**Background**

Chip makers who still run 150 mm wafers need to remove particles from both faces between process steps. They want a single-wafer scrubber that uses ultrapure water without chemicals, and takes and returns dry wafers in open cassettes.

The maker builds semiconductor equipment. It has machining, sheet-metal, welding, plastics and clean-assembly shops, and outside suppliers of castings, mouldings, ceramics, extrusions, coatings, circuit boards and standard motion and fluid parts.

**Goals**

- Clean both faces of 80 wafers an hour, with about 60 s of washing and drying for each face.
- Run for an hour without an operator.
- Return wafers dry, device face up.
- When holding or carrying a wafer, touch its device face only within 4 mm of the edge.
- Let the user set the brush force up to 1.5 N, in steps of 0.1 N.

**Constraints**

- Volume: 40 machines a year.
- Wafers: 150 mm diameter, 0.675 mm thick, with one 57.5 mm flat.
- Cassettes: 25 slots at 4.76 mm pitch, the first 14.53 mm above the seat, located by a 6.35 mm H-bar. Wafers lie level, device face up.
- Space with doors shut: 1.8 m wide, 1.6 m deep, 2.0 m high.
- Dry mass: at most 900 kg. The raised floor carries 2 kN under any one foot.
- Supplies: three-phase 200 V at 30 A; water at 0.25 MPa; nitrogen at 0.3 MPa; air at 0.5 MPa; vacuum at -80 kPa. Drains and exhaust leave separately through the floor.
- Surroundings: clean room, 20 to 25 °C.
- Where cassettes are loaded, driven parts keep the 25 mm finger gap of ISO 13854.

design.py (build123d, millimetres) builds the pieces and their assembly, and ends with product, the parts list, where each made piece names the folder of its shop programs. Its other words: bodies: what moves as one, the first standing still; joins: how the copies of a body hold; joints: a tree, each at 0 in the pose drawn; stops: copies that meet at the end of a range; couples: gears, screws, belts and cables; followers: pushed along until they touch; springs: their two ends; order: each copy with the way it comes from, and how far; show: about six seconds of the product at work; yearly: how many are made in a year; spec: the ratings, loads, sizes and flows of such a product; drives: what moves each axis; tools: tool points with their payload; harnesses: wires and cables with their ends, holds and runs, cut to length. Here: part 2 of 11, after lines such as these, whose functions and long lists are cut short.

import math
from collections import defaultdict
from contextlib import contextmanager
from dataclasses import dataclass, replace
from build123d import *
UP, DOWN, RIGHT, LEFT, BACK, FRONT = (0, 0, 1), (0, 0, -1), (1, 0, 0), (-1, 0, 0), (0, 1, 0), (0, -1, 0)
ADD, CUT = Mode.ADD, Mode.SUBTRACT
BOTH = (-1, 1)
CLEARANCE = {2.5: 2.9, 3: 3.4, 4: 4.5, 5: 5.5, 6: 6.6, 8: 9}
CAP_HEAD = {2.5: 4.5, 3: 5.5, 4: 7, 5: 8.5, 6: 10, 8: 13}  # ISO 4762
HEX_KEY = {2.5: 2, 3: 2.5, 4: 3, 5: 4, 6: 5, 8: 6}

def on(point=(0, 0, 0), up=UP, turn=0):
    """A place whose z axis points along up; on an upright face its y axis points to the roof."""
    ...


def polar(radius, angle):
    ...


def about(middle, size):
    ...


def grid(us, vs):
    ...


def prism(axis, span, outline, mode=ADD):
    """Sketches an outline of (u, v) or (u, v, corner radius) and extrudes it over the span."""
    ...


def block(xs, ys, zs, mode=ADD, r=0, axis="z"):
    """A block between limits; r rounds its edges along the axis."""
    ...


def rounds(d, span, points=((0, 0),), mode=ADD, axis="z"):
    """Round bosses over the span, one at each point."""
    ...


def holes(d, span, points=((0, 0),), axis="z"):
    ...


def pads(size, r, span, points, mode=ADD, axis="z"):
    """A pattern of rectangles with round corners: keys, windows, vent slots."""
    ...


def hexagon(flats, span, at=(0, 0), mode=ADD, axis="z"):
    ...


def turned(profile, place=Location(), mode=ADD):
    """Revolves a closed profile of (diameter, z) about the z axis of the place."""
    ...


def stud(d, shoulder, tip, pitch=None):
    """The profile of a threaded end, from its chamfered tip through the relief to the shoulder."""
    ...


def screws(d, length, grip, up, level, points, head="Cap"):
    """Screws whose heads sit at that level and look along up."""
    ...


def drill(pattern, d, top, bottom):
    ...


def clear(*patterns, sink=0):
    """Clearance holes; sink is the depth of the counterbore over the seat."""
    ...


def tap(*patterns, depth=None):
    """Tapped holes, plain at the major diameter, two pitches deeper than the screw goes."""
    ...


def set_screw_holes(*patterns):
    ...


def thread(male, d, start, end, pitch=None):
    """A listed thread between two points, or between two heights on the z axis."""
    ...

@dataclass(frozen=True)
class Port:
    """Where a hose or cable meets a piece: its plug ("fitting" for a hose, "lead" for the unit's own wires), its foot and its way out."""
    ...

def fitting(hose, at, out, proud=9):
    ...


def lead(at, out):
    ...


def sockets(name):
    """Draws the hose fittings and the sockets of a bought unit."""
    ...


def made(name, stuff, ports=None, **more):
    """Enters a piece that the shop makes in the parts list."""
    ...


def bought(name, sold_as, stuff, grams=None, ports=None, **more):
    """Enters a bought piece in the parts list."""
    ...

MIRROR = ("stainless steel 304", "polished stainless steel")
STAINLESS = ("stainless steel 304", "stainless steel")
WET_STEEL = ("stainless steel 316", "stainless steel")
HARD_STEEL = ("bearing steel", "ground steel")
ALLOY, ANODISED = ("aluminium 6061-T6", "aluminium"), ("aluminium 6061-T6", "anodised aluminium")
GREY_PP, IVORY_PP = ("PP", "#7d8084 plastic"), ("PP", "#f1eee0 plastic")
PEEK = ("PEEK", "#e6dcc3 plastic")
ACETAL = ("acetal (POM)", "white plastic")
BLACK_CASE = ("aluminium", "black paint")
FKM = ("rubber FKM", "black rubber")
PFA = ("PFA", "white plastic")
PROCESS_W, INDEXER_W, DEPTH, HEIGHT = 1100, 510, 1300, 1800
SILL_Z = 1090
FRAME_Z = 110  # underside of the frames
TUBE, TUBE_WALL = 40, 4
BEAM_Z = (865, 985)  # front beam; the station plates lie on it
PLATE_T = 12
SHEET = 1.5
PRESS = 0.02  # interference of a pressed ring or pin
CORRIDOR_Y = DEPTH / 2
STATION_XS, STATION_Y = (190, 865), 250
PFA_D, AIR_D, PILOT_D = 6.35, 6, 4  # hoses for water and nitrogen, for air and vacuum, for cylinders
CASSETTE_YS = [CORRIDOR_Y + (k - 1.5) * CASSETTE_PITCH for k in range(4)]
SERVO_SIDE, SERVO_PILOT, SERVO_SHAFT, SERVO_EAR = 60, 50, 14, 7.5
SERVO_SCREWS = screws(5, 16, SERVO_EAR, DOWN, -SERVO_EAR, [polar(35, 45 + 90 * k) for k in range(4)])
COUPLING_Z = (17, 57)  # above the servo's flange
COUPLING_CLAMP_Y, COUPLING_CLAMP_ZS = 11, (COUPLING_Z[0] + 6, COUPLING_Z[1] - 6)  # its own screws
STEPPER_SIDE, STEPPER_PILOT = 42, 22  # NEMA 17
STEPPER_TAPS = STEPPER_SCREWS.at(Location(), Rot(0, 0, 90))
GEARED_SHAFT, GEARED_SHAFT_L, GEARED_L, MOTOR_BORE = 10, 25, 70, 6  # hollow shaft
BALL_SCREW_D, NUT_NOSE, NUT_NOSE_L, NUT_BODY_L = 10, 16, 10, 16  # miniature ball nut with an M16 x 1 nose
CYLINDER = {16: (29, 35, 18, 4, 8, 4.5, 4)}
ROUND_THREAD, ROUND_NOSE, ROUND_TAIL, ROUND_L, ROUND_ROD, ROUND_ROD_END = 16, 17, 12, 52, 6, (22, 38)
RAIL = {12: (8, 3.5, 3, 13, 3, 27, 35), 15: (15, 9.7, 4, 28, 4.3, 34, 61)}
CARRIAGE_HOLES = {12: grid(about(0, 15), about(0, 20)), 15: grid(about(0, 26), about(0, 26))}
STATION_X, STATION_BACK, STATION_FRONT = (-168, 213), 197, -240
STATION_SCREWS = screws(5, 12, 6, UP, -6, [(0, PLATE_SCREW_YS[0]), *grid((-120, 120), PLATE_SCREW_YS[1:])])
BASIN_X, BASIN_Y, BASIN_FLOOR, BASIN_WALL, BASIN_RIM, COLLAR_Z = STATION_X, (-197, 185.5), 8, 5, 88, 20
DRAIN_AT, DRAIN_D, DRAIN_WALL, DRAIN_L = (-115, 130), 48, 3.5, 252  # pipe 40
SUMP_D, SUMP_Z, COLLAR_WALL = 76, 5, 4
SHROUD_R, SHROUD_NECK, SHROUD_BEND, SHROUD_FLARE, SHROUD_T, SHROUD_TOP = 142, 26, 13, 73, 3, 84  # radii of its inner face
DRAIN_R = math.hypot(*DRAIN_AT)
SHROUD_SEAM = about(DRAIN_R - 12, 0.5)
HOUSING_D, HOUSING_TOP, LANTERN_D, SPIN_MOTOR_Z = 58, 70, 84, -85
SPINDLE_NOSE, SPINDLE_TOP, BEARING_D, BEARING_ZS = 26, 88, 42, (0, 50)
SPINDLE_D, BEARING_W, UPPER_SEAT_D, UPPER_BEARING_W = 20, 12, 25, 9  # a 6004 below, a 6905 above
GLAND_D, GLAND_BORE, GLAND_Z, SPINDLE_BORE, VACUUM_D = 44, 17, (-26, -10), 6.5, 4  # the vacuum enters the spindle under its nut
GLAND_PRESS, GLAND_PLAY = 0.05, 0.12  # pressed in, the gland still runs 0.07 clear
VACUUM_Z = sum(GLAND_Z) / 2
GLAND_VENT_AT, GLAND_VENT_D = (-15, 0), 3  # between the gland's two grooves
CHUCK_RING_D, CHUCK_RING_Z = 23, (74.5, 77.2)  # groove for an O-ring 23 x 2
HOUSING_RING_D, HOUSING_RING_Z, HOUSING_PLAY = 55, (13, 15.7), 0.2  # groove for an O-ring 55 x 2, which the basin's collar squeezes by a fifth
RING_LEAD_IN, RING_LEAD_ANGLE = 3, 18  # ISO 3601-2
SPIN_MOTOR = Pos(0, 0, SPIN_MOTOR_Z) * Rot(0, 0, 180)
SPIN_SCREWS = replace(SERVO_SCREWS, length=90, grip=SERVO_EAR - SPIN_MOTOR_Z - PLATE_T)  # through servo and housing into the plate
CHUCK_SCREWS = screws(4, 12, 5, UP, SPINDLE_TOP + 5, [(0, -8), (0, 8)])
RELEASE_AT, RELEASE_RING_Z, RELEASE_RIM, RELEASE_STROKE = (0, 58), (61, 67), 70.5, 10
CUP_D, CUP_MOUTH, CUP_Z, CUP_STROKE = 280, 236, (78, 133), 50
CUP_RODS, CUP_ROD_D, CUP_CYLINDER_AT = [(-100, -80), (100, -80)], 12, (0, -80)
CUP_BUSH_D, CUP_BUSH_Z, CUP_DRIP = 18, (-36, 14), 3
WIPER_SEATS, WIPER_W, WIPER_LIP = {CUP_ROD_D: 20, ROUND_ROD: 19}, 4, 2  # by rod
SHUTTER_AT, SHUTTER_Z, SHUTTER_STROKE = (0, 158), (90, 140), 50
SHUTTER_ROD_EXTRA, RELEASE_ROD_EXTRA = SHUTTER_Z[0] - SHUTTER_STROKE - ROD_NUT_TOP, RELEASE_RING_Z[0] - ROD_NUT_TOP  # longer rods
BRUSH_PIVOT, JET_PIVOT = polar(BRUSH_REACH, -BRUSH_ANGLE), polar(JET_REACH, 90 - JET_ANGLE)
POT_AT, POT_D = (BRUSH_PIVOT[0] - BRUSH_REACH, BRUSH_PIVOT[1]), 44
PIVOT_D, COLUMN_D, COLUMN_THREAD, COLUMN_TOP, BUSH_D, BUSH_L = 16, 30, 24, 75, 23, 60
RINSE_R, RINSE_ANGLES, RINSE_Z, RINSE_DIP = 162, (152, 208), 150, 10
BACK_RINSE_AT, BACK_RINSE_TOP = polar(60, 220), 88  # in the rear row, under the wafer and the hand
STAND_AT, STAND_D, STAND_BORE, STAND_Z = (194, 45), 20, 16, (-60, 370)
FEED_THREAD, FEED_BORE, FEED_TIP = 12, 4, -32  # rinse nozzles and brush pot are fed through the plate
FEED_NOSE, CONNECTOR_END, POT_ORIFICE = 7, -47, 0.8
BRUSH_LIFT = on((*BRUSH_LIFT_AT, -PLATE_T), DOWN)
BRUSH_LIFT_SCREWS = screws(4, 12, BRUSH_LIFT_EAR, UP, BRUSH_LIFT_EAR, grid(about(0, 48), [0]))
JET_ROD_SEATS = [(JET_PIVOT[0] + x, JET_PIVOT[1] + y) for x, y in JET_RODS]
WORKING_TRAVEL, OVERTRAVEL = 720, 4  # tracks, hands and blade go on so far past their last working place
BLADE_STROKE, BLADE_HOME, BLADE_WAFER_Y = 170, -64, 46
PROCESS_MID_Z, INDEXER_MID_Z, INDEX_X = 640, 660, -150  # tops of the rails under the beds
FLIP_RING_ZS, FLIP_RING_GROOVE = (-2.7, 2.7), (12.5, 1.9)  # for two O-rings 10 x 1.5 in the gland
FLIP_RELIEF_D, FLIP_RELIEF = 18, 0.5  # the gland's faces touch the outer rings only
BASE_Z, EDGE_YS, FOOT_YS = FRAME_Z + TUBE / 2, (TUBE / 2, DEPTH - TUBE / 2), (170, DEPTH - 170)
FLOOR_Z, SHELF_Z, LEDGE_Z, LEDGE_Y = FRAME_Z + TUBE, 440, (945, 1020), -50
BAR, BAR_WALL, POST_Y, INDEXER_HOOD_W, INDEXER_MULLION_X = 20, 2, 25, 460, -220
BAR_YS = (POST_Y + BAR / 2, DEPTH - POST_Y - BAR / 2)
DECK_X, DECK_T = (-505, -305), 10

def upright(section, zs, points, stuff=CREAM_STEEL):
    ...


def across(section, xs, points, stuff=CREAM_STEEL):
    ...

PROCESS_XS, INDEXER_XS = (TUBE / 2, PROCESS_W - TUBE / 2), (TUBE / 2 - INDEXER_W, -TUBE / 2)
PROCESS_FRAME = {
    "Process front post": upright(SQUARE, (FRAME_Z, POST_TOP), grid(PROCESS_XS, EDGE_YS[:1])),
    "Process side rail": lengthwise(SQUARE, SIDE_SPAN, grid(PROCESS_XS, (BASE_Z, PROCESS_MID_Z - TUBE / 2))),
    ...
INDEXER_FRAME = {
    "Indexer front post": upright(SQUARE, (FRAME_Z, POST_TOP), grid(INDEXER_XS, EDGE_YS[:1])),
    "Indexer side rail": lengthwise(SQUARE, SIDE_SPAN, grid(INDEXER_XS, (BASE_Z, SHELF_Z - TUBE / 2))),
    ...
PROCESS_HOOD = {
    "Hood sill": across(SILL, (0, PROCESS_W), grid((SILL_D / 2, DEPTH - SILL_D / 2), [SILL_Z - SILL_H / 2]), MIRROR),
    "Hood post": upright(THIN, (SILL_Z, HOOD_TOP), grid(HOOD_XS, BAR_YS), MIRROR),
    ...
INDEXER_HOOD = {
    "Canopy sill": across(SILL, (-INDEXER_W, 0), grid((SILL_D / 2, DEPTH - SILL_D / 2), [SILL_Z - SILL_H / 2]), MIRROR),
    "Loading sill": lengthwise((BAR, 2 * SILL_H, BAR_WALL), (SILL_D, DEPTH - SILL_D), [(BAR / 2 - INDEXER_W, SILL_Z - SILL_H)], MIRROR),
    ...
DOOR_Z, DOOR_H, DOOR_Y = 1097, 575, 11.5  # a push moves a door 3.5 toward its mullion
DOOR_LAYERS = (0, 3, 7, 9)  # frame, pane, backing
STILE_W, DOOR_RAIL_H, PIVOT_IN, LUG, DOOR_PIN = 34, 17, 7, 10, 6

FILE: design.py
LUG_SCREW_IN, RAIL_SCREW_IN = 12, 46  # from the door's edge; the rail's screws pass the stop
TOP_LUG_ZS = (DOOR_H - LUG_SCREW_IN, DOOR_H - LUG_SCREW_IN - 45)  # its screws
LATCH_Z = 1620
UPPER_DOORS = [("left", "Wide", 213, 1), ("middle", "Narrow", PROCESS_W / 2, -1), ("right", "Wide", PROCESS_W - 213, -1)]  # middle; 1: pivots at the left
REAR_DOORS, REAR_DOOR_T = [("right", "Rear", 277, 1), ("left", "Rear", PROCESS_W - 277, -1)], 8  # plain panes
DOOR_W = {"Wide": 412, "Narrow": 252, "Rear": 540}
LATCH_SCREW = screws(4, 16, 12, UP, 12, [(0, 0)], "Button")


def door_screws(width):
    return screws(4, 10, DOOR_LAYERS[2], FRONT, 0, grid(about(0, width - 2 * RAIL_SCREW_IN), about(DOOR_H / 2, DOOR_H - DOOR_RAIL_H)), "Button")


def stile_screws(width, side, lug=0, zs=(LUG_SCREW_IN, *TOP_LUG_ZS)):
    return screws(4, 10 + lug, DOOR_LAYERS[2] + lug, FRONT, -lug, grid([side * (width / 2 - PIVOT_IN)], zs), "Button")


def pivot_x(kind, middle, hand):
    return middle - hand * (DOOR_W[kind] / 2 - PIVOT_IN)


# ---- Lower doors: from the hinge's axis; shut, a left-hung door lies toward +x
LOWER_SKIN, LOWER_TUBE, LOWER_START, LOWER_LOW, GRIP_H, TENON_L = 3, (30, 20, 1.5), 6, FRAME_Z + 4, 36, 24
LOWER_HINGE_Y, LOWER_SWING = -42, 112
LOWER_SIZE = {"Fluid": (534, 928), "Rack": (481, 660)}  # width, top
LOWER_DOORS = [("left fluid door", "Fluid", 8, 1, 109), ("right fluid door", "Fluid", PROCESS_W - 8, -1, 76), ("indexer door", "Rack", 15 - INDEXER_W, 1, 94)]  # hinge, hand, how far it stands open
LOWER_MID_Y = LOWER_SKIN + LOWER_TUBE[1] / 2
KNUCKLE_H, HINGE_PIN, HINGE_STOP, HINGE_STOP_R, HINGE_SCREW_Z = 15, 6, 125, (10.5, 14), -5  # HINGE_STOP: bearing of the stop face
HINGE_SCREW = screws(6, 10, 3, FRONT, -LOWER_HINGE_Y - 3, [(12, HINGE_SCREW_Z)], "Button")
CATCH_ZS, STRIKE_T = (217, 540), 1
CATCH_Y = LOWER_HINGE_Y + LOWER_SKIN + LOWER_TUBE[1] + STRIKE_T  # the face of a shut door's strike plates
CATCH_SCREWS = screws(4, 16, 10, FRONT, -10, grid([INDEXER_XS[1]], CATCH_ZS))
DOOR_SWITCH_SCREW = screws(4, 50, 44, DOWN, BEAM_Z[0] - 44, [(PROCESS_W / 2, 20)])
STRIKES = {"Fluid": (13, [BEAM_Z[0] - DOOR_SWITCH_SCREW.grip / 2]), "Rack": (12, CATCH_ZS)}  # from the free edge; heights


def lower_door_frame(kind):
    """From the door's middle."""
    (width, top), (w, t, wall) = LOWER_SIZE[kind], LOWER_TUBE
    span, rib_z, rib_h = about(0, width - 2 * w), *{"Fluid": (590, 80), "Rack": (380, 40)}[kind]
    return {
        f"{kind} door rail": across((t, w, wall), span, [(LOWER_MID_Y, LOWER_LOW + w / 2)], MIRROR),
        f"{kind} door stile": upright(LOWER_TUBE, (LOWER_LOW, top - GRIP_H), grid(about(0, width - w), [LOWER_MID_Y]), MIRROR),
        f"{kind} door rib": across((t, rib_h, wall), span, [(LOWER_MID_Y, rib_z)], MIRROR),
    }


def skin_screws(kind, z):
    return screws(3, 10, LOWER_SKIN, FRONT, 0, grid(about(0, LOWER_SIZE[kind][0] - LOWER_TUBE[0]), [z]), "Button")


def tenon_z(kind):
    return LOWER_SIZE[kind][1] - GRIP_H - TENON_L / 2


MEMBERS = PROCESS_FRAME | INDEXER_FRAME | PROCESS_HOOD | INDEXER_HOOD | lower_door_frame("Fluid") | lower_door_frame("Rack")

# ---- Console
CONSOLE_X, CONSOLE_Z, CONSOLE_MIDDLE_W, CONSOLE_SIDE_W = -257, (680, 930), 394, 54
CONSOLE_SIDES = about(CONSOLE_X, CONSOLE_MIDDLE_W + CONSOLE_SIDE_W + 3)
CONSOLE_BACK_SCREWS = screws(4, 8, SHEET, FRONT, -SHEET, grid(INDEXER_XS, (715, 880)), "Button")
CONSOLE_COVER_SCREW = screws(3, 6, SHEET, DOWN, CONSOLE_Z[0], [(0, -22)], "Button")
SCREEN_X, SCREEN_Z, FACE_X, FACE_Z = (-425, -195), (744, 892), (-435, -80), (695, 912)
SCREEN_SCREWS = screws(4, 8, SHEET, BACK, 0, grid((-400, -220), [820]), "Button")
KEYPAD_X, KEYPAD_Z, KEY_PITCH, STRIP_X, STRIP_Z = (-171, -95), (704, 892), 18.5, (-397, -217), (706, 724)
KEY_TAILS = [(sum(xs) / 2, sum(zs) / 2) for xs, zs in ((KEYPAD_X, KEYPAD_Z), (STRIP_X, STRIP_Z))]


# ---- Cassette deck and mappers
CASSETTE_X, DECK_TOP = INDEX_X - BLADE_WAFER_Y - BLADE_STROKE + OVERTRAVEL, SILL_Z + DECK_T
NEST_FLOOR = 6
NEST_Z = SILL_Z + NEST_FLOOR
NEST_HALF = [(70, 90, 6), (-54, 90, 6), (-54, 63, 6), (-92, 63, 6)]  # from the wafers' axis: wide and open at the cassette's mouth, narrow at its feet
H_BAR_GROOVE, H_BAR_SPAN, H_BAR_BLOCK, NEST_LEAD_IN = 6.6, 136, (14, 58), 1.5  # for the 6.35 H-bar and between the side walls of a 150 mm cassette, SEMI E1
H_BAR_BLOCKS = grid(about(0, H_BAR_GROOVE + H_BAR_BLOCK[0]), about(0, H_BAR_SPAN - H_BAR_BLOCK[1]))
CASSETTES = [Pos(CASSETTE_X, y, NEST_Z) for y in CASSETTE_YS]
DECK_SCREWS = screws(4, 16, DECK_T, UP, DECK_TOP, grid((DECK_X[0] + 7, DECK_X[1] - BAR / 2), (170, DEPTH - 170)), "Button")
SEAT_SWITCH_SUNK = 1  # it looks up at the middle of the H-bar
MAPPER_PLATE_X, MAPPER_PLATE_Y, MAPPER_PLATE_TOP = (TUBE - INDEXER_W, TUBE - INDEXER_W + 6), (170, DEPTH - 170), 990
MAPPER_X, MAPPER_Z, MAPPER_STROKE, MAPPER_RODS = MAPPER_PLATE_X[1] + 11, (690, 880), 150, [(0, -14), (0, 14)]
MAPPERS = [Pos(MAPPER_X, y) for y in CASSETTE_YS]
MAPPER_SCREWS = screws(4, 12, 6, LEFT, -17, [(-20, 720), (20, 840)])
MAPPER_HEAD, MAPPER_HEAD_Z = (20, 54), (NEST_Z - 22, NEST_Z - 2)
MAPPER_HEAD_SCREW = screws(4, 16, 10, UP, MAPPER_HEAD_Z[0] + 10, [(0, 0)])
MAPPER_PLATE_SCREWS = screws(6, 12, 6, RIGHT, MAPPER_PLATE_X[1], grid((200, CORRIDOR_Y, DEPTH - 200), [INDEXER_MID_Z - TUBE / 2]))
THROTTLES = [on((MAPPER_PLATE_X[0], y + 105, z), LEFT) for y in CASSETTE_YS for z in (895, 920)]
DRIVER_SHELF_Y, DRIVER_Z, DRIVER_X = (160, 850), 700, -496
DRIVER_SHELF_W, DRIVER_SHELF_LIP = 40, 12
DRIVER_SHELF_SCREWS = screws(5, 8, 2, UP, INDEXER_MID_Z + 2, grid([INDEXER_XS[0]], (DRIVER_SHELF_Y[0] - 14, DRIVER_SHELF_Y[1] + 14)))
DRIVERS = {"Blade driver": (750, 150, 115), "Travel driver": (500, 265, 150), "Lift driver": (257, 155, 165)}  # middle, length, height
DRIVER_WAYS = {"Blade driver": (656, 890), "Travel driver": (416, 915), "Lift driver": (156, 925)}  # their cables pass the mapper plate
DRIVER_GAP_Y, GROMMET_HOLE = 654, 22
GROMMETS = [Pos(DRIVER_X, DRIVER_GAP_Y, DRIVER_Z), on((DRIVER_X, DRIVER_SHELF_Y[1] + 2, DRIVER_Z - 20), BACK)]
DRIVER_SCREWS = screws(4, 8, 2, DOWN, -2, [(0, -50), (0, 50)])
ISLAND = on((MAPPER_PLATE_X[0], 940, 900), LEFT)
ISLAND_SCREWS = screws(4, 16, 10, UP, 10, [(-44, 0), (44, 0)])
RELAY_Y, RELAY_STAND_OFF = 920, 6
RELAY_BRACKET_SCREWS = screws(5, 8, 2, UP, INDEXER_MID_Z + 2, grid([INDEXER_XS[0]], (RELAY_Y + 18, RELAY_Y + 45)))
DRIVER_SOCKET = on((DRIVER_X, RELAY_Y + 2, 692), BACK)
RELAY_BOARD = on((DRIVER_X, RELAY_Y - RELAY_STAND_OFF, 765), FRONT)
TRUNK_SOCKET_AT = (9, -10)  # on the back of the relay board
RELAY_BOARD_SCREWS = screws(3, 10, 7.6, UP, 1.6, [(-17, -45), (17, 45)])
TOWER_AT, TOWER_PLATE_T = (-95, 82), 3
TOWER_SCREWS = screws(4, 10, 6, UP, 6, [(-18, 0), (18, 0)], "Button")
TOWER_LAMP_Z, TOWER_LAMP_H, TOWER_D = 495, 46, 42
BEAM_SENSORS = [on((INDEXER_MULLION_X + BAR / 2, y, 1412), RIGHT) for y in BAR_YS]
BEAM_SENSOR_SCREW = screws(4, 30, 25, UP, 25, [(0, 0)])

# ---- Control bay of the indexer
FLOOR_T = 2
BAY_FLOOR_SCREWS = screws(4, 8, FLOOR_T, UP, FLOOR_Z + FLOOR_T, grid((-240, -100), [DEPTH - 14]), "Button")  # the rack's screws hold its front
BAY_Z = FLOOR_Z + FLOOR_T
SHELF_END = 960
SHELF_SCREWS = screws(4, 8, FLOOR_T, UP, SHELF_Z + FLOOR_T, list(zip(INDEXER_XS, (420, SHELF_END - 20))), "Button")  # it lies on both side rails
COMPUTER, COMPUTER_SIZE = on((CONSOLE_X, 20, SHELF_Z + FLOOR_T), FRONT), (420, 168, 345)
COMPUTER_SCREWS = screws(4, 8, FLOOR_T, FRONT, -FLOOR_T, [(-150, -300), (150, -300)])
DRIVE_BAY, DRIVE_BAYS = (166, 46), [(72, 128), (72, 51)]
SUPPLY, SUPPLY_SIZE = Pos(-350, 790, SHELF_Z + FLOOR_T), (250, 260, 160)
TWO_FROM_BELOW = screws(4, 8, FLOOR_T, DOWN, -FLOOR_T, [(0, -60), (0, 60)])
INTERFACE_X, INTERFACE_Y, INTERFACE_TOP = (-464, -290), 40, 418
INTERFACE_SCREWS = screws(4, 8, SHEET, UP, BAY_Z + SHEET, grid((-440, -314), [70]))
SOCKETS = {"Panel socket": ((-430, 337), (12, 42)), "Check socket": ((-398, 335), (12, 24)), "Network socket": ((-358, 330), (14, 14)), "Control breaker": ((-395, 272), (34, 32)), "Power socket": ((-429, 222), (20, 20))}
RACK_X, RACK_Y, RACK_TOP = (-278, -46), (44, 230), 414
RACK_SCREWS = screws(4, 12, 4 + FLOOR_T, UP, BAY_Z + 4, grid((-250, -80), [31]))
CARD_Z, CARD_L, CARD_XS = (190, 402), 160, [-266 + 27 * k for k in range(6)]
CARD_EJECTOR, CARD_EJECTOR_YS, CARD_TRIMMER_YS = (10, 16, 6), (11, 201), [30 + 11 * k for k in range(4)]
RACK_HINGE_AT, RACK_DOOR_Z = (-285, 35), (182, 416)
POWER_PLATE_Y, POWER_PLATE_X = 990, (-462, -48)
POWER_PLATE_SCREWS = screws(4, 8, FLOOR_T, UP, BAY_Z + FLOOR_T, grid((-440, -70), [POWER_PLATE_Y + 20]))
POWER_STAY_Z = SHELF_Z + 16  # here the plate is screwed to the shelf's rear flange
POWER_STAY_SCREWS = screws(4, 8, FLOOR_T, BACK, POWER_PLATE_Y, grid(about(sum(POWER_PLATE_X) / 2, 386), [POWER_STAY_Z]))
POWER_UNITS = {  # places on the plate; width, height, depth
    "Spin drive": ([(-420, 270), (-345, 270)], (60, 168, 170)),
    "Transfer drive": ([(-280, 270)], (40, 168, 135)),
}
DIN_RAIL_AT, DIN_RAIL_L, DIN_W, DIN_H = (-255, 490), 390, 35, 7.5  # EN 60715
DIN_RAIL_SCREWS = screws(4, 8, 1, UP, 1, grid(about(0, DIN_RAIL_L - 20), [0]), "Button")
MAINS_GLAND_AT, MAINS_D, MAINS_THREAD, MAINS_THREAD_L, MAINS_NUT_H = (-150, 1220), 13.4, 25, 10, 6
ISOLATOR, ISOLATOR_HANDLE_D, ISOLATOR_HANDLE_Z = Pos(-300, EDGE_YS[1], INDEXER_MID_Z), 64, 55  # on the rear cross rail
ISOLATOR_SCREWS = screws(4, 8, 3, UP, 3, grid(about(0, 104), [0]))
EARTH_SCREW = screws(6, 10, 1, UP, FLOOR_Z + 1, [(INDEXER_XS[0], 1150)], "Button")
ROW_RAIL, ROW_RAIL_L = on((530, TUBE, 915), BACK), 976  # behind the beam of each row
ROW_RAIL_SCREWS = screws(4, 8, 1, UP, 1, grid((-330, 0, 350), [0]), "Button")
STATION_ISLAND_X, CONTROLLER_X, MIDDLE_CONTROLLER_X = -108, 90, 645  # the first two from the spindle
STATION_ISLAND_SIZE, CONTROLLER_SIZE = (76, 80, 48), (110, 90, 72)
RAIL_UNITS = {"Mains terminals": (65, (220, 45, 45)), "Main contactor": (-80, (55, 85, 90)), "Main breaker": (-144, (72, 90, 70))}  # place on the rail, size


def ear_screws(height):
    return screws(4, 8, 3, UP, 3, [(0, s * (height / 2 + 6)) for s in BOTH])


# ---- Fluid cabinet; a fluid panel is drawn from its left edge
PANEL_XS, PANEL_W, PANEL_Y, PANEL_TOP, PANEL_T, TRAY_END = (45, 297, 561, 813), 242, 104, 561, 2, 275
PAN_JOINT, PAN_LIP, PAN_SILL = 321, 20, 10  # the front pan lies under the fluid panels, the drip pan behind it
TRAY_T = 3
PANELS = [Pos(x, 0, SHEET + TRAY_T - FLOOR_T) for x in PANEL_XS]
TRAY_SCREWS = screws(4, 10, TRAY_T + SHEET, UP, BAY_Z, grid((15, 130), [20]), "Button")


def on_panel(x, z):
    return on((x, PANEL_Y, z), FRONT)


METER_BANK, METER_XS, METER_SIZE, METER_KNOB_Y = on_panel(160, 496), [38 * (k - 1.5) for k in range(4)], (32, 124, 32), 36
METER_PORTS = grid(METER_XS, (-48, 48))
BACK_SCREW = screws(4, 8, PANEL_T, DOWN, -PANEL_T, [(0, 0)])
METER_SCREWS = BACK_SCREW.at(*[Pos(x, 15) for x in METER_XS[::3]])
PRESSURE_READOUT, PRESSURE_CUT = on_panel(38, 478), (45, 22)
WATER_REGULATOR = on_panel(162, 360)
PANEL_SPARES = [(18, 510), (45, 320), (72, 320)]  # fixing points for options, left without their screws
GAS_METERS, GAS_PORTS = [on_panel(x, 312) for x in about(PANEL_W / 2, 198)], [(0, -56), (0, 56)]  # one place is used, the other blanked
GAS_METER_SIZE, GAS_KNOB = (30, 150, 30), Pos(0, 50, 30)
HANDLE_AT, HANDLE_ZS, HANDLE_OUT, HANDLE_D, HANDLE_R = 118, (185, 270), 38, 8, 12
TERMINALS = Pos(192, 45, BAY_Z)
TRAY_FOOT_T = 5.5  # of terminals and valves: their screws end 0.5 short of the pan
TERMINAL_SCREW = screws(4, 8, TRAY_FOOT_T, UP, TRAY_FOOT_T, [(0, 12)])
TERMINAL_WAY, TERMINAL_WAY_Z = (54, 22), 22  # for its cables
VALVE_BLOCK, VALVE_XS, VALVE_TOP = Pos(122, 210, BAY_Z), [38 * (k - 2.5) for k in range(6)], 40
VALVE_SCREWS = screws(4, 8, TRAY_FOOT_T, UP, TRAY_FOOT_T, [(-76, 0), (76, 0)])
GAUGE_Y, GAUGE_LOW, GAUGE_PLATE_X, SWITCH_PLATE_X = 50, 667, (45, 425), (770, 1055)
GAUGE_TOP, GAUGE_HINGE_L = 858, 360
GAUGE_HINGE = on((sum(GAUGE_PLATE_X) / 2, GAUGE_Y - 1, GAUGE_LOW - 3), RIGHT)
GAUGE_BLANK_AT = (97, 702)
GAUGE_BLANK_SCREWS = screws(3, 5, 1, UP, 1, grid((-36, 36), (-22, 22)), "Button")
GAUGE_XS, GAUGE_Z, REGULATOR_Z = [173 + 62 * k for k in range(4)], 808, 725


def on_plate(x, z):
    return on((x, GAUGE_Y, z), FRONT)


def hanger_screws(xs):
    return screws(4, 8, PANEL_T, DOWN, BEAM_Z[0] - PANEL_T, grid((xs[0] + 100, xs[1] - 25), [14]), "Button")


MANOSTATS, MANOSTAT_CUT = [on_plate(97, z) for z in (758, 800)], (70, 30)
VACUUM_SWITCHES, VACUUM_CUT = [on_plate(*p) for p in grid((815, 868), (745, 803))], (36, 34)
AIR_REGULATOR, AIR_READOUT, SPARE_PLUG = on_plate(1010, 747), on_plate(1005, 800), on_plate(936, 750)
PLATE_KNOBS = [(408, 775), (110, 840)], [(783, 775), (1038, 836)]
UTILITY_Y, UTILITY_BACK, UTILITY_LOW = 96, 170, 574
RISER_XS, RISER_Y, RISER_Z, RISER_TAB = [(60, 405), (735, 1040)], UTILITY_BACK + 10, PROCESS_MID_Z + 20, 26  # tabs for the hoses that rise to a front station
UTILITY_SCREWS = screws(4, 8, PANEL_T, UP, PROCESS_MID_Z + PANEL_T, grid((30, PROCESS_W - 30), [150]))
GENERATORS = [Pos(x, 95, PROCESS_MID_Z + PANEL_T) * Rot(0, 0, turn) for x, turn in ((564, 0), (645, 180))]
GENERATOR_SCREW = screws(4, 8, PANEL_T, DOWN, PROCESS_MID_Z, [(g.position.X, 135) for g in GENERATORS])
RELAY_BOXES = [on((x, UTILITY_Y, 606), FRONT) for x in (198, 312, 680)]
LEAK_SENSORS = [Pos(x, y, FLOOR_Z + SHEET) for x, y in ((200, 297), (330, 900), (760, 400))]
HAND_VALVES, HAND_VALVE_PITCH, FEEDER_D, FEEDER_BORE = [on((x, UTILITY_Y, 608), FRONT) for x in (482, 955)], 46, 9.53, 7.53
SUPPLY_BLOCK, SUPPLY_BLOCK_SIZE, INLET_D, INLET_PITCH = on((PROCESS_W - TUBE, DEPTH - 1, 330), LEFT), (130, 130, 30), 16.662, 1.337  # inlets G3/8
GALLERIES = {"water": (-48, FEEDER_D, 2), "nitrogen": (-14, PFA_D, 4), "air": (14, AIR_D, 1), "vacuum": (48, AIR_D, 3)}  # height, hose, outlets
BRANCH_THREAD, BRANCH_PITCH, BRANCH_H = 13.157, 20, 20  # outlets G1/4
BRANCH_SEATS = {medium: (55 + BRANCH_PITCH * (count - 1) / 2, z) for medium, (z, _, count) in GALLERIES.items()}
SUPPLY_BLOCK_SCREWS = screws(5, 16, 10, UP, 10, grid([TUBE / 2 - 1], (-31, 31)))
MANIFOLD_D, MANIFOLD_WALL, MANIFOLD_X, MANIFOLD_Y, MANIFOLD_Z = 114, 3.5, (39, PROCESS_W - 39), STATION_Y + DRAIN_AT[1], 703  # PVC pipe 100
EXHAUST_X, DRAIN_XS = 450, (120, 620)  # the exhaust's standpipe parts the manifold's floor, so each station has a drain on its own side
OUTLETS = {"Exhaust duct": ([EXHAUST_X], 89, MANIFOLD_Z - 10), "Drain duct": (DRAIN_XS, DRAIN_D, MANIFOLD_Z - 47)}  # places, diameter, top: 16.4 l/min stand 28 under the exhaust's
OUTLET_LOW, DUCT_TAP_Z = FRAME_Z + 5, 520
MANIFOLD_SCREW = screws(5, 16, 10, UP, PROCESS_MID_Z + 10, [(0, 68)])


# ---- Hoses and cables
TUBE_CROWNS = {"water": (690, 60), "gas": (605, 60), "sonic": (478, 90)}  # loops over the jet arm: height over the station's plate, slack
FLAP_SLACK, MANOSTAT_SLACK = 36, (150, 170)  # for the gauge plate to fold down
STATION_PANELS = (2, 4, 3, 1)  # the fluid panel that feeds each station
LOOM_Z, LOOM_CLIP_YS, LOOM_CLIP_BORE = 968, (590, 810), 13  # along the mapper plate
LOOM_CLIPS = [on((MAPPER_PLATE_X[0], y, LOOM_Z), LEFT) for y in LOOM_CLIP_YS]
LOOM_CLIP_SCREW = screws(4, 8, 2, UP, 2, [(0, 15)])


# ======================================== Pieces ========================================

# ---- Standard parts and bought drives


def make_screw(head, d, length):
    with BuildPart() as screw:
        tip = [(0, -length), (0.78 * d, -length), (d, 0.12 * d - length), (d, 0)]
        if head == "Cap":
            turned([*tip, (CAP_HEAD[d], 0), (CAP_HEAD[d], 0.9 * d), (0.9 * CAP_HEAD[d], d), (0, d)])
            hexagon(HEX_KEY[d], (0.45 * d, d), mode=CUT)
        elif head == "Button":
            turned([*tip, (1.9 * d, 0), (1.9 * d, 0.08 * d), (1.6 * d, 0.3 * d), (0.8 * d, 0.55 * d), (0, 0.55 * d)])
            hexagon(0.6 * d, (0.2 * d, d), mode=CUT)
        else:
            turned([*tip, (0, 0)])
            hexagon(d / 2, (-0.4 * d, 0), mode=CUT)
    return screw.part


def make_ring(bore, outside, width):
    """Bush, washer, seal, length of pipe or bearing ring, standing on z = 0."""
    with BuildPart() as ring:
        turned([(bore, 0), (outside, 0), (outside, width), (bore, width)])
    return ring.part


def make_nut(d, flats, height):
    with BuildPart() as nut:
        hexagon(flats, (0, height))
        holes(d, (0, height))
    return nut.part


def motor_body(side, span):
    half, corner = side / 2, side / 10
    quarter = [(half, corner - half), (half, half - corner)]
    prism("z", span, [p for k in range(4) for p in [tuple(Vector(*q).rotate(Axis.Z, 90 * k))[:2] for q in quarter]])


def servo_ports(length):
    return {"power": Port("M17 4", (0, -SERVO_SIDE / 2, 40 - length), FRONT), "encoder": Port("M12 8", (0, -SERVO_SIDE / 2, 13 - length), FRONT)}


def make_servo_case(name, length):
    with BuildPart() as case:
        motor_body(SERVO_SIDE, (-length, -SERVO_EAR))
        pads((22, 22), 5, (-length, -SERVO_EAR), grid(about(0, SERVO_SIDE), about(0, SERVO_SIDE)), CUT)
        block(about(0, SERVO_SIDE), about(0, SERVO_SIDE), (-SERVO_EAR, 0), r=4)
        rounds(SERVO_PILOT, (0, 3))
        sockets(name)
        holes(SERVO_SHAFT + 0.2, (-20, 3))
        clear(SERVO_SCREWS)
    return case.part


def make_motor_shaft(d, length):
    with BuildPart() as shaft:
        turned([(0, -15), (d, -15), (d, length - 0.5), (d - 1, length), (0, length)])
    return shaft.part


def make_gear_motor_shaft():
    with BuildPart() as shaft:
        add(make_motor_shaft(GEARED_SHAFT, GEARED_SHAFT_L))
        block((GEARED_SHAFT / 2 - 1, GEARED_SHAFT), about(0, GEARED_SHAFT), (GEARED_SHAFT_L - 15, GEARED_SHAFT_L), CUT)
        holes(MOTOR_BORE, (-GEARED_L, GEARED_SHAFT_L))
    return shaft.part


def make_gear_motor_case():
    with BuildPart() as case:
        add(make_stepper_case(GEARED_L, GEARED_SHAFT))
        holes(MOTOR_BORE + 2, (-GEARED_L, 0))
    return case.part


def make_stepper_case(length, shaft, side=STEPPER_SIDE, pattern=STEPPER_TAPS, depth=4.5):
    with BuildPart() as case:
        motor_body(side, (-length, 0))
        rounds(STEPPER_PILOT, (0, 2))
        holes(shaft + 0.2, (-15.2, 2))
        tap(pattern, depth=depth)
    return case.part


def make_ball_nut():
    """The shoulder lies on z = 0, the threaded nose above it."""
    with BuildPart() as nut:
        bore = BALL_SCREW_D + 0.2
        turned([(bore, -NUT_BODY_L), (20, -NUT_BODY_L), (20, 0), (NUT_NOSE, 0), (NUT_NOSE, NUT_NOSE_L), (bore, NUT_NOSE_L)])
    return nut.part


def make_coupling(far_bore):
    """Bellows coupling with slit clamping hubs, as it sits on a servo's shaft."""
    low, high = COUPLING_Z
    with BuildPart() as coupling:
        turned([(SERVO_SHAFT, low), (32, low), (32, low + 13), (27, low + 13), (27, high - 13), (32, high - 13), (32, high), (far_bore, high),
                (far_bore, high - 13), (20, high - 13), (20, low + 13), (SERVO_SHAFT, low + 13)])
        for z in COUPLING_CLAMP_ZS:
            block((-0.5, 0.5), (0, 16), about(z, 12), CUT)
            rounds(4, (-1, 1), [(COUPLING_CLAMP_Y, z)], axis="x")
            holes(7, (-16, -8), [(COUPLING_CLAMP_Y, z)], "x")
            hexagon(HEX_KEY[4], (-8, -6), (COUPLING_CLAMP_Y, z), CUT, "x")
    return coupling.part


def make_cylinder_body(bore, stroke):
    """The rear face lies on z = 0; the ports face -y."""
    side, dead, pitch, hole, rod = CYLINDER[bore][:5]
    length = dead + stroke
    with BuildPart() as body:
        block(about(0, side), about(0, side), (0, length), r=3)
        holes(rod + 0.1, (8, length))
        for span in ((0, 2 * hole), (length - 2 * hole, length)):
            holes(hole, span, grid(about(0, pitch), about(0, pitch)))
        sockets(f"Cylinder {bore}x{stroke} body")
    return body.part


def make_cylinder_rod(bore, stroke):
    """The rod's end lies on z = 0."""
    rod, stand_out, end = CYLINDER[bore][4:]
    with BuildPart() as part:
        rounds(rod, (-stroke - stand_out - 20, 0))
        holes(end, (-2 * end - 2, 0))
    return part.part

def cylinder(bore, stroke, grams, kind):
    """Enters both pieces of a compact cylinder."""
    side, dead, pitch, hole, *_, end = CYLINDER[bore]
    sold_as, length = f"compact air cylinder, bore {bore}, stroke {stroke}, {kind}", dead + stroke
    tapped = [thread(False, hole, (*p, z), (*p, z + way * 2 * hole)) for p in grid(about(0, pitch), about(0, pitch)) for z, way in ((0, 1), (length, -1))]
    ports = {"out": fitting(PILOT_D, (0, -side / 2, 7), FRONT)}
    bought(f"Cylinder {bore}x{stroke} body", sold_as, ALLOY, grams[0], ports, threads=tapped)
    bought(f"Cylinder {bore}x{stroke} rod", sold_as, STAINLESS, grams[1], threads=[thread(False, end, 0, -2 * end - 2)])


def make_round_cylinder_body(name, stroke):
    """The front shoulder lies on z = 0, the nose above it; the ports face -x."""
    end = -ROUND_L - stroke
    with BuildPart() as body:
        turned([(0, end - ROUND_TAIL), (ROUND_THREAD, end - ROUND_TAIL), (ROUND_THREAD, end), (20, end), (20, end + 12), (17.3, end + 12), (17.3, -12), (20, -12), (20, 0),
                (ROUND_THREAD, 0), (ROUND_THREAD, ROUND_NOSE), (ROUND_ROD + 0.1, ROUND_NOSE), (ROUND_ROD + 0.1, end + 12), (0, end + 12)])
        block((8, 13), (-3, 3), (end + 14, -14))  # reed switches on their rail
        sockets(f"{name} body")
    return body.part


def make_round_cylinder_rod(stroke, extra=0):
    """As it stands when drawn in; it carries its lock nut."""
    start, end = (z + extra for z in ROUND_ROD_END)
    with BuildPart() as rod:
        rounds(ROUND_ROD, (12 - ROUND_L - stroke, end))
        hexagon(10, (start + 1, start + 4))
    return rod.part


def round_cylinder(name, stroke, grams, extra=0, by_its_tail=False):
    """Enters both pieces of a round cylinder, and the thread that it is mounted by."""
    sold_as, end = f"stainless air cylinder ISO 6432, bore 16, stroke {stroke}, with flow controls and reed switches" + f", rod {extra} longer" * (extra > 0), -ROUND_L - stroke
    ports = {"out": fitting(PILOT_D, (-10, 0, end + 6), LEFT), "in": fitting(PILOT_D, (-10, 0, -6), LEFT), "switches": lead((13, 0, end / 2), RIGHT)}
    bought(f"{name} body", sold_as, STAINLESS, grams[0], ports, threads=[thread(True, ROUND_THREAD, *((end, end - ROUND_TAIL) if by_its_tail else (0, ROUND_NOSE)), 1.5)])
    bought(f"{name} rod", sold_as, STAINLESS, grams[1], threads=[thread(True, ROUND_ROD, *[z + extra for z in ROUND_ROD_END])])


def make_rail(size, length, pattern):
    with BuildPart() as rail:
        block(about(0, length), about(0, size), (0, RAIL[size][0]))
        holes(2, about(0, length), [(s * size / 2, RAIL[size][0] - 2.5) for s in BOTH], "x")  # ball tracks
        clear(pattern, sink=6)
    return rail.part


def make_carriage(size):
    height, _, screw, top, gap, width, length = RAIL[size]
    with BuildPart() as carriage:
        block(about(0, length), about(0, width - 1), (gap, top - 1))  # end caps with wipers
        block(about(0, 0.64 * length), about(0, width), (gap, top))
        block(about(0, length), about(0, size + 0.1), (0, height + 0.05), CUT)
        holes(screw, (top - screw - 1, top), CARRIAGE_HOLES[size])
    return carriage.part


def make_pulley(bore, pitch_d, sunk, flange, hub, width, *set_screws):
    """Flanged timing pulley, hub down, drawn to the tips of its teeth."""
    top, tips = hub + width + 3, pitch_d - 2 * sunk
    with BuildPart() as pulley:
        turned([(bore, 0), (bore + 3, 0), (bore + 3, 0.5), (flange, 0.5), (flange, hub + 1), (tips, hub + 1), (tips, top - 1), (flange, top - 1), (flange, top), (bore, top)])
        set_screw_holes(*set_screws)
    return pulley.part


def make_belt(centres, inside_d, thickness, width):
    """Endless belt round pulleys at x = 0 and x = centres."""
    with BuildPart() as belt:
        with BuildSketch():
            with Locations((centres / 2, 0)):
                SlotCenterToCenter(centres, inside_d + 2 * thickness)
                SlotCenterToCenter(centres, inside_d, mode=CUT)
        extrude(amount=width)
    return belt.part


def motor(name, sold_as, grams, ports, tapped=()):
    """Enters the case and the shaft of a motor."""
    bought(f"{name} case", sold_as, BLACK_CASE, grams[0], ports, **({"threads": tapped} if tapped else {}))
    bought(f"{name} shaft", sold_as, HARD_STEEL, grams[1])


def ball_screw_motor(name, sold_as, grams, cable):
    """Enters a stepper whose shaft is a ball screw, and its nut."""
    motor(name, sold_as, grams, {"cable": cable}, STEPPER_TAPS.threads(4.5))
    bought(f"{name} nut", sold_as, HARD_STEEL, 38, threads=[thread(True, NUT_NOSE, 0, NUT_NOSE_L, 1)])


def coupling(name, far_bore):
    bought(name, f"bellows coupling 32 x 40, bores {SERVO_SHAFT} and {far_bore}, clamp hubs with their screws", ALLOY, 58)


def bearing(number):
    for ring in ("inner", "outer"):
        bought(f"Bearing {number} {ring}", f"BEARING {number}", HARD_STEEL)


RAIL_SET = {12: "profile rail and carriage miniature 12, 2.84 kN", 15: "profile rail and carriage 15, 11.4 kN"}
for _size, (_, _, _screw, _top, *_rest) in RAIL.items():
    bought(f"Carriage {_size}", RAIL_SET[_size], HARD_STEEL, {12: 34, 15: 180}[_size], threads=[thread(False, _screw, (*p, _top), (*p, _top - _screw - 1)) for p in CARRIAGE_HOLES[_size]])
motor("Gear motor", "hollow-shaft stepper motor NEMA 17 with strain wave reducer 50:1 and absolute encoder, 24 V 1.5 A, 3.5 N m", (493, 17),
      {"cable": lead((-13, -13, -GEARED_L), DOWN)}, STEPPER_TAPS.threads(4.5))
cylinder(16, 25, (97, 20), "single-acting, drawn in by its spring, with flow control")
round_cylinder("Release cylinder", RELEASE_STROKE, (62, 34), RELEASE_ROD_EXTRA)
round_cylinder("Shutter cylinder", SHUTTER_STROKE, (80, 39), SHUTTER_ROD_EXTRA)
round_cylinder("Cup cylinder", CUP_STROKE, (80, 33), by_its_tail=True)


# ---- Spin station


def tapped_at(d, points, start, end, pitch=None):
    return [thread(False, d, (*p, start), (*p, end), pitch) for p in points]


RINSE_SEATS = [polar(RINSE_R, a) for a in RINSE_ANGLES]
PIVOTS = [BRUSH_PIVOT, JET_PIVOT]
FEED_SEATS = {"front": [*RINSE_SEATS, POT_AT], "rear": [RINSE_SEATS[0], BACK_RINSE_AT, POT_AT]}
CYLINDER_SEATS = {"front": [CUP_CYLINDER_AT, SHUTTER_AT, RELEASE_AT], "rear": [CUP_CYLINDER_AT, SHUTTER_AT]}


def plate_threads(row):
    return (COLUMN_THREAD, 1.5, PIVOTS), (ROUND_THREAD, 1.5, CYLINDER_SEATS[row]), (6, 1, JET_ROD_SEATS)


@made("Station plate", ALLOY, threads=[hole for d, pitch, points in plate_threads("front") for hole in tapped_at(d, points, 0, -PLATE_T, pitch)])
@made("Rear station plate", ALLOY, threads=[hole for d, pitch, points in plate_threads("rear") for hole in tapped_at(d, points, 0, -PLATE_T, pitch)])
def make_station_plate(row):
    (left, right), through, notch = STATION_X, (-PLATE_T, 0), -205
    with BuildPart() as plate:
        prism("z", through, [(left + 23, STATION_FRONT), (right - 23, STATION_FRONT), (right - 23, notch, 7), (right, notch), (right, STATION_BACK), (left, STATION_BACK), (left, notch), (left + 23, notch, 7)])
        holes(HOUSING_D, through)
        holes(CUP_BUSH_D, through, CUP_RODS)
        holes(STAND_D + 1, through, [STAND_AT])
        holes(DRAIN_D + 2, through, [DRAIN_AT])
        holes(FEED_THREAD + 0.5, through, FEED_SEATS[row])
        for d, _, points in plate_threads(row):
            holes(d, through, points)
        clear(STATION_SCREWS, sink=6)
        tap(SPIN_SCREWS.at(SPIN_MOTOR), BRUSH_LIFT_SCREWS.at(Pos(*BRUSH_PIVOT) * BRUSH_LIFT), depth=PLATE_T)
    return plate.part


@made("Basin floor", GREY_PP)
@made("Rear basin floor", GREY_PP)
def make_basin_floor(row):
    """All that passes through has a collar, except the drain and the stand. Columns, nozzles and pot clamp theirs shut; the spindle housing's closes on an O-ring, and the rods' carry wipers."""
    cylinders, seat = CYLINDER_SEATS[row][1:], HOUSING_D + HOUSING_PLAY
    mouth = seat + 2 * RING_LEAD_IN * math.tan(math.radians(RING_LEAD_ANGLE))
    with BuildPart() as floor:
        block(BASIN_X, BASIN_Y, (0, BASIN_FLOOR), r=2 * BASIN_WALL)
        for bore, wiper, points in ((seat, 0, [(0, 0)]), (COLUMN_D + 1, 0, PIVOTS), (FEED_THREAD + 1, 0, FEED_SEATS[row]),
                                    (CUP_BUSH_D + 0.5, WIPER_SEATS[CUP_ROD_D], CUP_RODS), (ROUND_THREAD + 1, WIPER_SEATS[ROUND_ROD], cylinders)):
            rounds(bore + 2 * COLLAR_WALL, (BASIN_FLOOR, COLLAR_Z), points)
            holes(bore, (0, COLLAR_Z), points)
            if wiper:
                holes(wiper, (COLLAR_Z - WIPER_W, COLLAR_Z), points)
        turned([(0, 0), (mouth, 0), (seat, RING_LEAD_IN), (0, RING_LEAD_IN)], mode=CUT)  # it leads the O-ring in as the basin is lowered
        holes(SUMP_D, (SUMP_Z, BASIN_FLOOR), [DRAIN_AT])
        holes(DRAIN_D, (0, BASIN_FLOOR), [DRAIN_AT])
        holes(STAND_D, (0, BASIN_FLOOR), [STAND_AT])
    return floor.part


@bought("Cup wiper", "press-in rod wiper 12 x 20 x 4/6 FKM", FKM, 2)
@bought("Cylinder wiper", "press-in rod wiper 6 x 19 x 4/6 FKM", FKM, 2)
def make_wiper(rod):
    """Its lip stands over the collar, so that no water stays on it."""
    outside, top = WIPER_SEATS[rod] + 0.2, WIPER_W + WIPER_LIP
    with BuildPart() as wiper:
        turned([(rod + 1, 0), (outside, 0), (outside, WIPER_W), (rod + 3, WIPER_W), (rod + 1.6, top), (rod - 0.4, top), (rod + 1, WIPER_W - 1)])
    return wiper.part


@made("Basin wall", GREY_PP)
def make_basin_wall():
    """One strip, bent hot and welded at the front."""
    (left, right), (front, back), t = BASIN_X, BASIN_Y, BASIN_WALL
    with BuildPart() as wall:
        block(BASIN_X, BASIN_Y, (BASIN_FLOOR, BASIN_RIM), r=2 * t)
        block((left + t, right - t), (front + t, back - t), (BASIN_FLOOR, BASIN_RIM), CUT, r=t)
        block(about(0, 0.5), (front, front + t), (BASIN_FLOOR, BASIN_RIM), CUT)
    return wall.part


def shroud_outline(out, mode):
    """A keyhole whose neck points along x, so far outside the shroud's inner face."""
    drain, ring, neck, bend = DRAIN_R, SHROUD_R + out, SHROUD_NECK + out, SHROUD_BEND - out
    flare = Vector(polar(ring, 90 - SHROUD_FLARE))
    corner = (flare.X + (flare.Y - neck) / math.tan(math.radians(SHROUD_FLARE)), neck)
    with BuildSketch(Plane.XY.offset(BASIN_FLOOR)) as sketch:
        with BuildLine():
            for s in BOTH:
                FilletPolyline((flare.X, s * flare.Y), (corner[0], s * neck), (drain, s * neck), radius=bend)
            ThreePointArc((drain, neck), (drain + neck, 0), (drain, -neck))
            ThreePointArc((flare.X, flare.Y), (-ring, 0), (flare.X, -flare.Y))
        make_face()
    extrude(sketch.sketch, SHROUD_TOP - BASIN_FLOOR, dir=UP, mode=mode)


@made("Cup shroud", GREY_PP)
def make_cup_shroud():
    """The cup slides in it and its neck takes in the drain, so the exhaust draws its air down past the wafer. The rest of the basin drains under it, through the sump."""
    with BuildPart() as shroud:
        shroud_outline(SHROUD_T, ADD)
        shroud_outline(0, CUT)
        block(SHROUD_SEAM, (0, 2 * SHROUD_NECK), (BASIN_FLOOR, SHROUD_TOP), CUT)  # welded seam
    return shroud.part


@made("Basin drain", GREY_PP)
def make_basin_drain():
    return make_ring(DRAIN_D - 2 * DRAIN_WALL, DRAIN_D, DRAIN_L)


def feed_stem(inlet=FEED_BORE):
    """It turns freely in the plate until its connector is tightened from below; the connector's O-ring seals on its nose."""
    end = FEED_TIP + 8
    return [(inlet, FEED_TIP), (5.4, FEED_TIP), (FEED_NOSE, FEED_TIP + 2), (FEED_NOSE, end), (FEED_THREAD - 1.4, end), (FEED_THREAD, end + 0.7), (FEED_THREAD, COLLAR_Z)]


FED_FROM_BELOW = {"threads": [thread(True, FEED_THREAD, 4 - PLATE_T, FEED_TIP + 8, 1)]}


@bought("Feed connector", "PFA female connector M12 x 1 with O-ring, and flare nut for 6.35 tube", PFA, 16, {"water": fitting(PFA_D, (0, 0, CONNECTOR_END), DOWN, 0)},
        threads=[thread(False, FEED_THREAD, -PLATE_T, FEED_TIP + 6, 1)])
def make_feed_connector():
    """It bears on the plate, and so is also the lock nut of what it feeds."""
    floor = FEED_TIP - 1
    with BuildPart() as connector:
        hexagon(19, (FEED_TIP + 4, -PLATE_T))
        rounds(13, (floor - 3, FEED_TIP + 4))
        hexagon(14, (CONNECTOR_END, floor - 3))
        for d, span in ((FEED_THREAD, (FEED_TIP + 6, -PLATE_T)), (FEED_NOSE + 0.1, (floor, -PLATE_T)), (FEED_BORE, (CONNECTOR_END, floor)), (PFA_D, (CONNECTOR_END, CONNECTOR_END + 8))):
            holes(d, span)
    return connector.part


@made("Brush pot", GREY_PP, **FED_FROM_BELOW)
def make_brush_pot():
    """The orifice in its nose passes 0.4 l/min, which rises through the stem and overflows round the parked brush."""
    with BuildPart() as pot:
        turned([*feed_stem(POT_ORIFICE), (24, COLLAR_Z), (24, 96), (POT_D, 106), (POT_D, 127), (POT_D - 6, 127), (POT_D - 6, 112), (FEED_BORE, 112),
                (FEED_BORE, FEED_TIP + 4), (POT_ORIFICE, FEED_TIP + 3)])
    return pot.part


@made("Spindle housing", ALLOY, threads=[thread(False, 5, (-LANTERN_D / 2, 0, VACUUM_Z), (8 - LANTERN_D / 2, 0, VACUUM_Z))])
def make_spindle_housing():
    (low, high), (under, over), body, seat = BEARING_ZS, GLAND_Z, HOUSING_D - 0.05, BEARING_D - PRESS / 2
    with BuildPart() as housing:
        turned([(SERVO_PILOT + 1, SPIN_MOTOR_Z), (LANTERN_D - 1, SPIN_MOTOR_Z), (LANTERN_D, SPIN_MOTOR_Z + 0.5), (LANTERN_D, -PLATE_T), (body, -PLATE_T),
                (body, HOUSING_RING_Z[0]), *grid([HOUSING_RING_D], HOUSING_RING_Z), (body, HOUSING_RING_Z[1]), (body, HOUSING_TOP - 1), (body - 2, HOUSING_TOP),
                (BEARING_D + 1, HOUSING_TOP), (seat, HOUSING_TOP - 1), (seat, high), (36, high), (36, low + BEARING_W), (seat, low + BEARING_W), (seat, over),
                (GLAND_D, over), (GLAND_D, under), (SERVO_PILOT, under - 5), (SERVO_PILOT, SPIN_MOTOR_Z + 0.5)])
        holes(8, (0, LANTERN_D / 2), [(-COUPLING_CLAMP_Y, SPIN_MOTOR_Z + z) for z in COUPLING_CLAMP_ZS], "x")  # the key reaches the coupling
        holes(5, (-LANTERN_D / 2, 0), [(0, VACUUM_Z)], "x")  # vacuum port; in the front row it vents the lantern
        drill(SPIN_SCREWS.at(SPIN_MOTOR), CLEARANCE[6], 0, -SPIN_SCREWS.grip)  # long holes, one size up
    return housing.part


@made("Reverser gland", ACETAL)
def make_gland(bore, seat, span, groove, ring_zs=(), relieved=False):
    """A groove outside meets the port, one inside the shaft's cross hole. On a spindle, the lands are gap seals that do not touch; the reverser's air is sealed by two O-rings."""
    (low, top), (under, over), d = span, about(sum(span) / 2, groove), seat + GLAND_PRESS
    with BuildPart() as gland:
        turned([(bore, low), (d, low), (d, under), (seat - groove, under), (seat - groove, over), (d, over), (d, top - 0.5), (d - 0.5, top), (bore, top),
                (bore, over), (bore + groove, over), (bore + groove, under), (bore, under)])
        holes(groove - 0.5, (0, seat / 2), [(0, sum(span) / 2)], "x")
        for z in ring_zs:
            holes(FLIP_RING_GROOVE[0], about(z, FLIP_RING_GROOVE[1]))
        for z in span if relieved else ():
            holes(FLIP_RELIEF_D, about(z, 2 * FLIP_RELIEF))
    return gland.part


@made("Rotary gland", PEEK)
def make_rotary_gland():
    """Its vent opens the bearings' room to the dry lantern, so the vacuum neither loads the lip seal nor draws spray past it."""
    with BuildPart() as gland:
        add(make_gland(GLAND_BORE, GLAND_D, GLAND_Z, 4))
        holes(GLAND_VENT_D, GLAND_Z, [GLAND_VENT_AT])
    return gland.part


@bought("Hose fitting", "push-in fitting M5 for 4 tube, with its seal", ("brass", "nickel"), 5, {"hose": fitting(PILOT_D, (0, 0, 7), UP)}, threads=[thread(True, 5, 0, -5)])
def make_hose_fitting():
    with BuildPart() as union:
        rounds(5, (-5, 0))
        hexagon(10, (0, 7))
        sockets("Hose fitting")
        holes(2.5, (-5, 9))
    return union.part


@bought("Housing seal", "ORING 55x2", FKM)
@bought("Chuck seal", "ORING 23x2", FKM)
@bought("Gland seal", "ORING 10x1.5", FKM)
def make_o_ring(bore, cord):
    with BuildPart() as ring:
        Torus((bore + cord) / 2, cord / 2)
    return ring.part


SPINDLE_END, SPINDLE_SEAT, SPINDLE_SHOULDER = SPIN_MOTOR_Z + COUPLING_Z[1] - 13, SPINDLE_D + PRESS / 2, BEARING_ZS[1] + UPPER_BEARING_W


@made("Spindle", WET_STEEL, threads=[thread(True, SPINDLE_D, GLAND_Z[1] + 1, -0.5, 1)])
def make_spindle():
    """Each inner ring has a shoulder of its own: the nut clamps the lower ring against solid steel, and loads no balls."""
    (under, over), (low, high), land, nose = GLAND_Z, CHUCK_RING_Z, GLAND_BORE - GLAND_PLAY, SPINDLE_NOSE - 0.04
    waist, upper, collar = UPPER_SEAT_D - 0.4, UPPER_SEAT_D + PRESS / 2, UPPER_SEAT_D + 3
    with BuildPart() as spindle:
        turned([(0, SPINDLE_END), (SERVO_SHAFT - 1, SPINDLE_END), (SERVO_SHAFT, SPINDLE_END + 0.5), (SERVO_SHAFT, under - 1.5), (land - 1, under - 1.5), (land, under - 0.5), (land, over + 1),
                *stud(SPINDLE_D, 1.5, over + 1, 1), (SPINDLE_SEAT, 1.5), (SPINDLE_SEAT, BEARING_W), (waist, BEARING_W), (waist, BEARING_ZS[1] - 2), (upper, BEARING_ZS[1] - 1),
                (upper, SPINDLE_SHOULDER), (collar, SPINDLE_SHOULDER), (collar, SPINDLE_SHOULDER + 3), (nose, SPINDLE_SHOULDER + 3),
                (nose, low), (CHUCK_RING_D, low), (CHUCK_RING_D, high), (nose, high), (nose, SPINDLE_TOP - 1), (nose - 1, SPINDLE_TOP), (0, SPINDLE_TOP)])
        holes(SPINDLE_BORE, (VACUUM_Z - 3, SPINDLE_TOP))
        holes(VACUUM_D - 1, (0, SPINDLE_D), [(0, VACUUM_Z)], "x")
        tap(CHUCK_SCREWS)
    return spindle.part
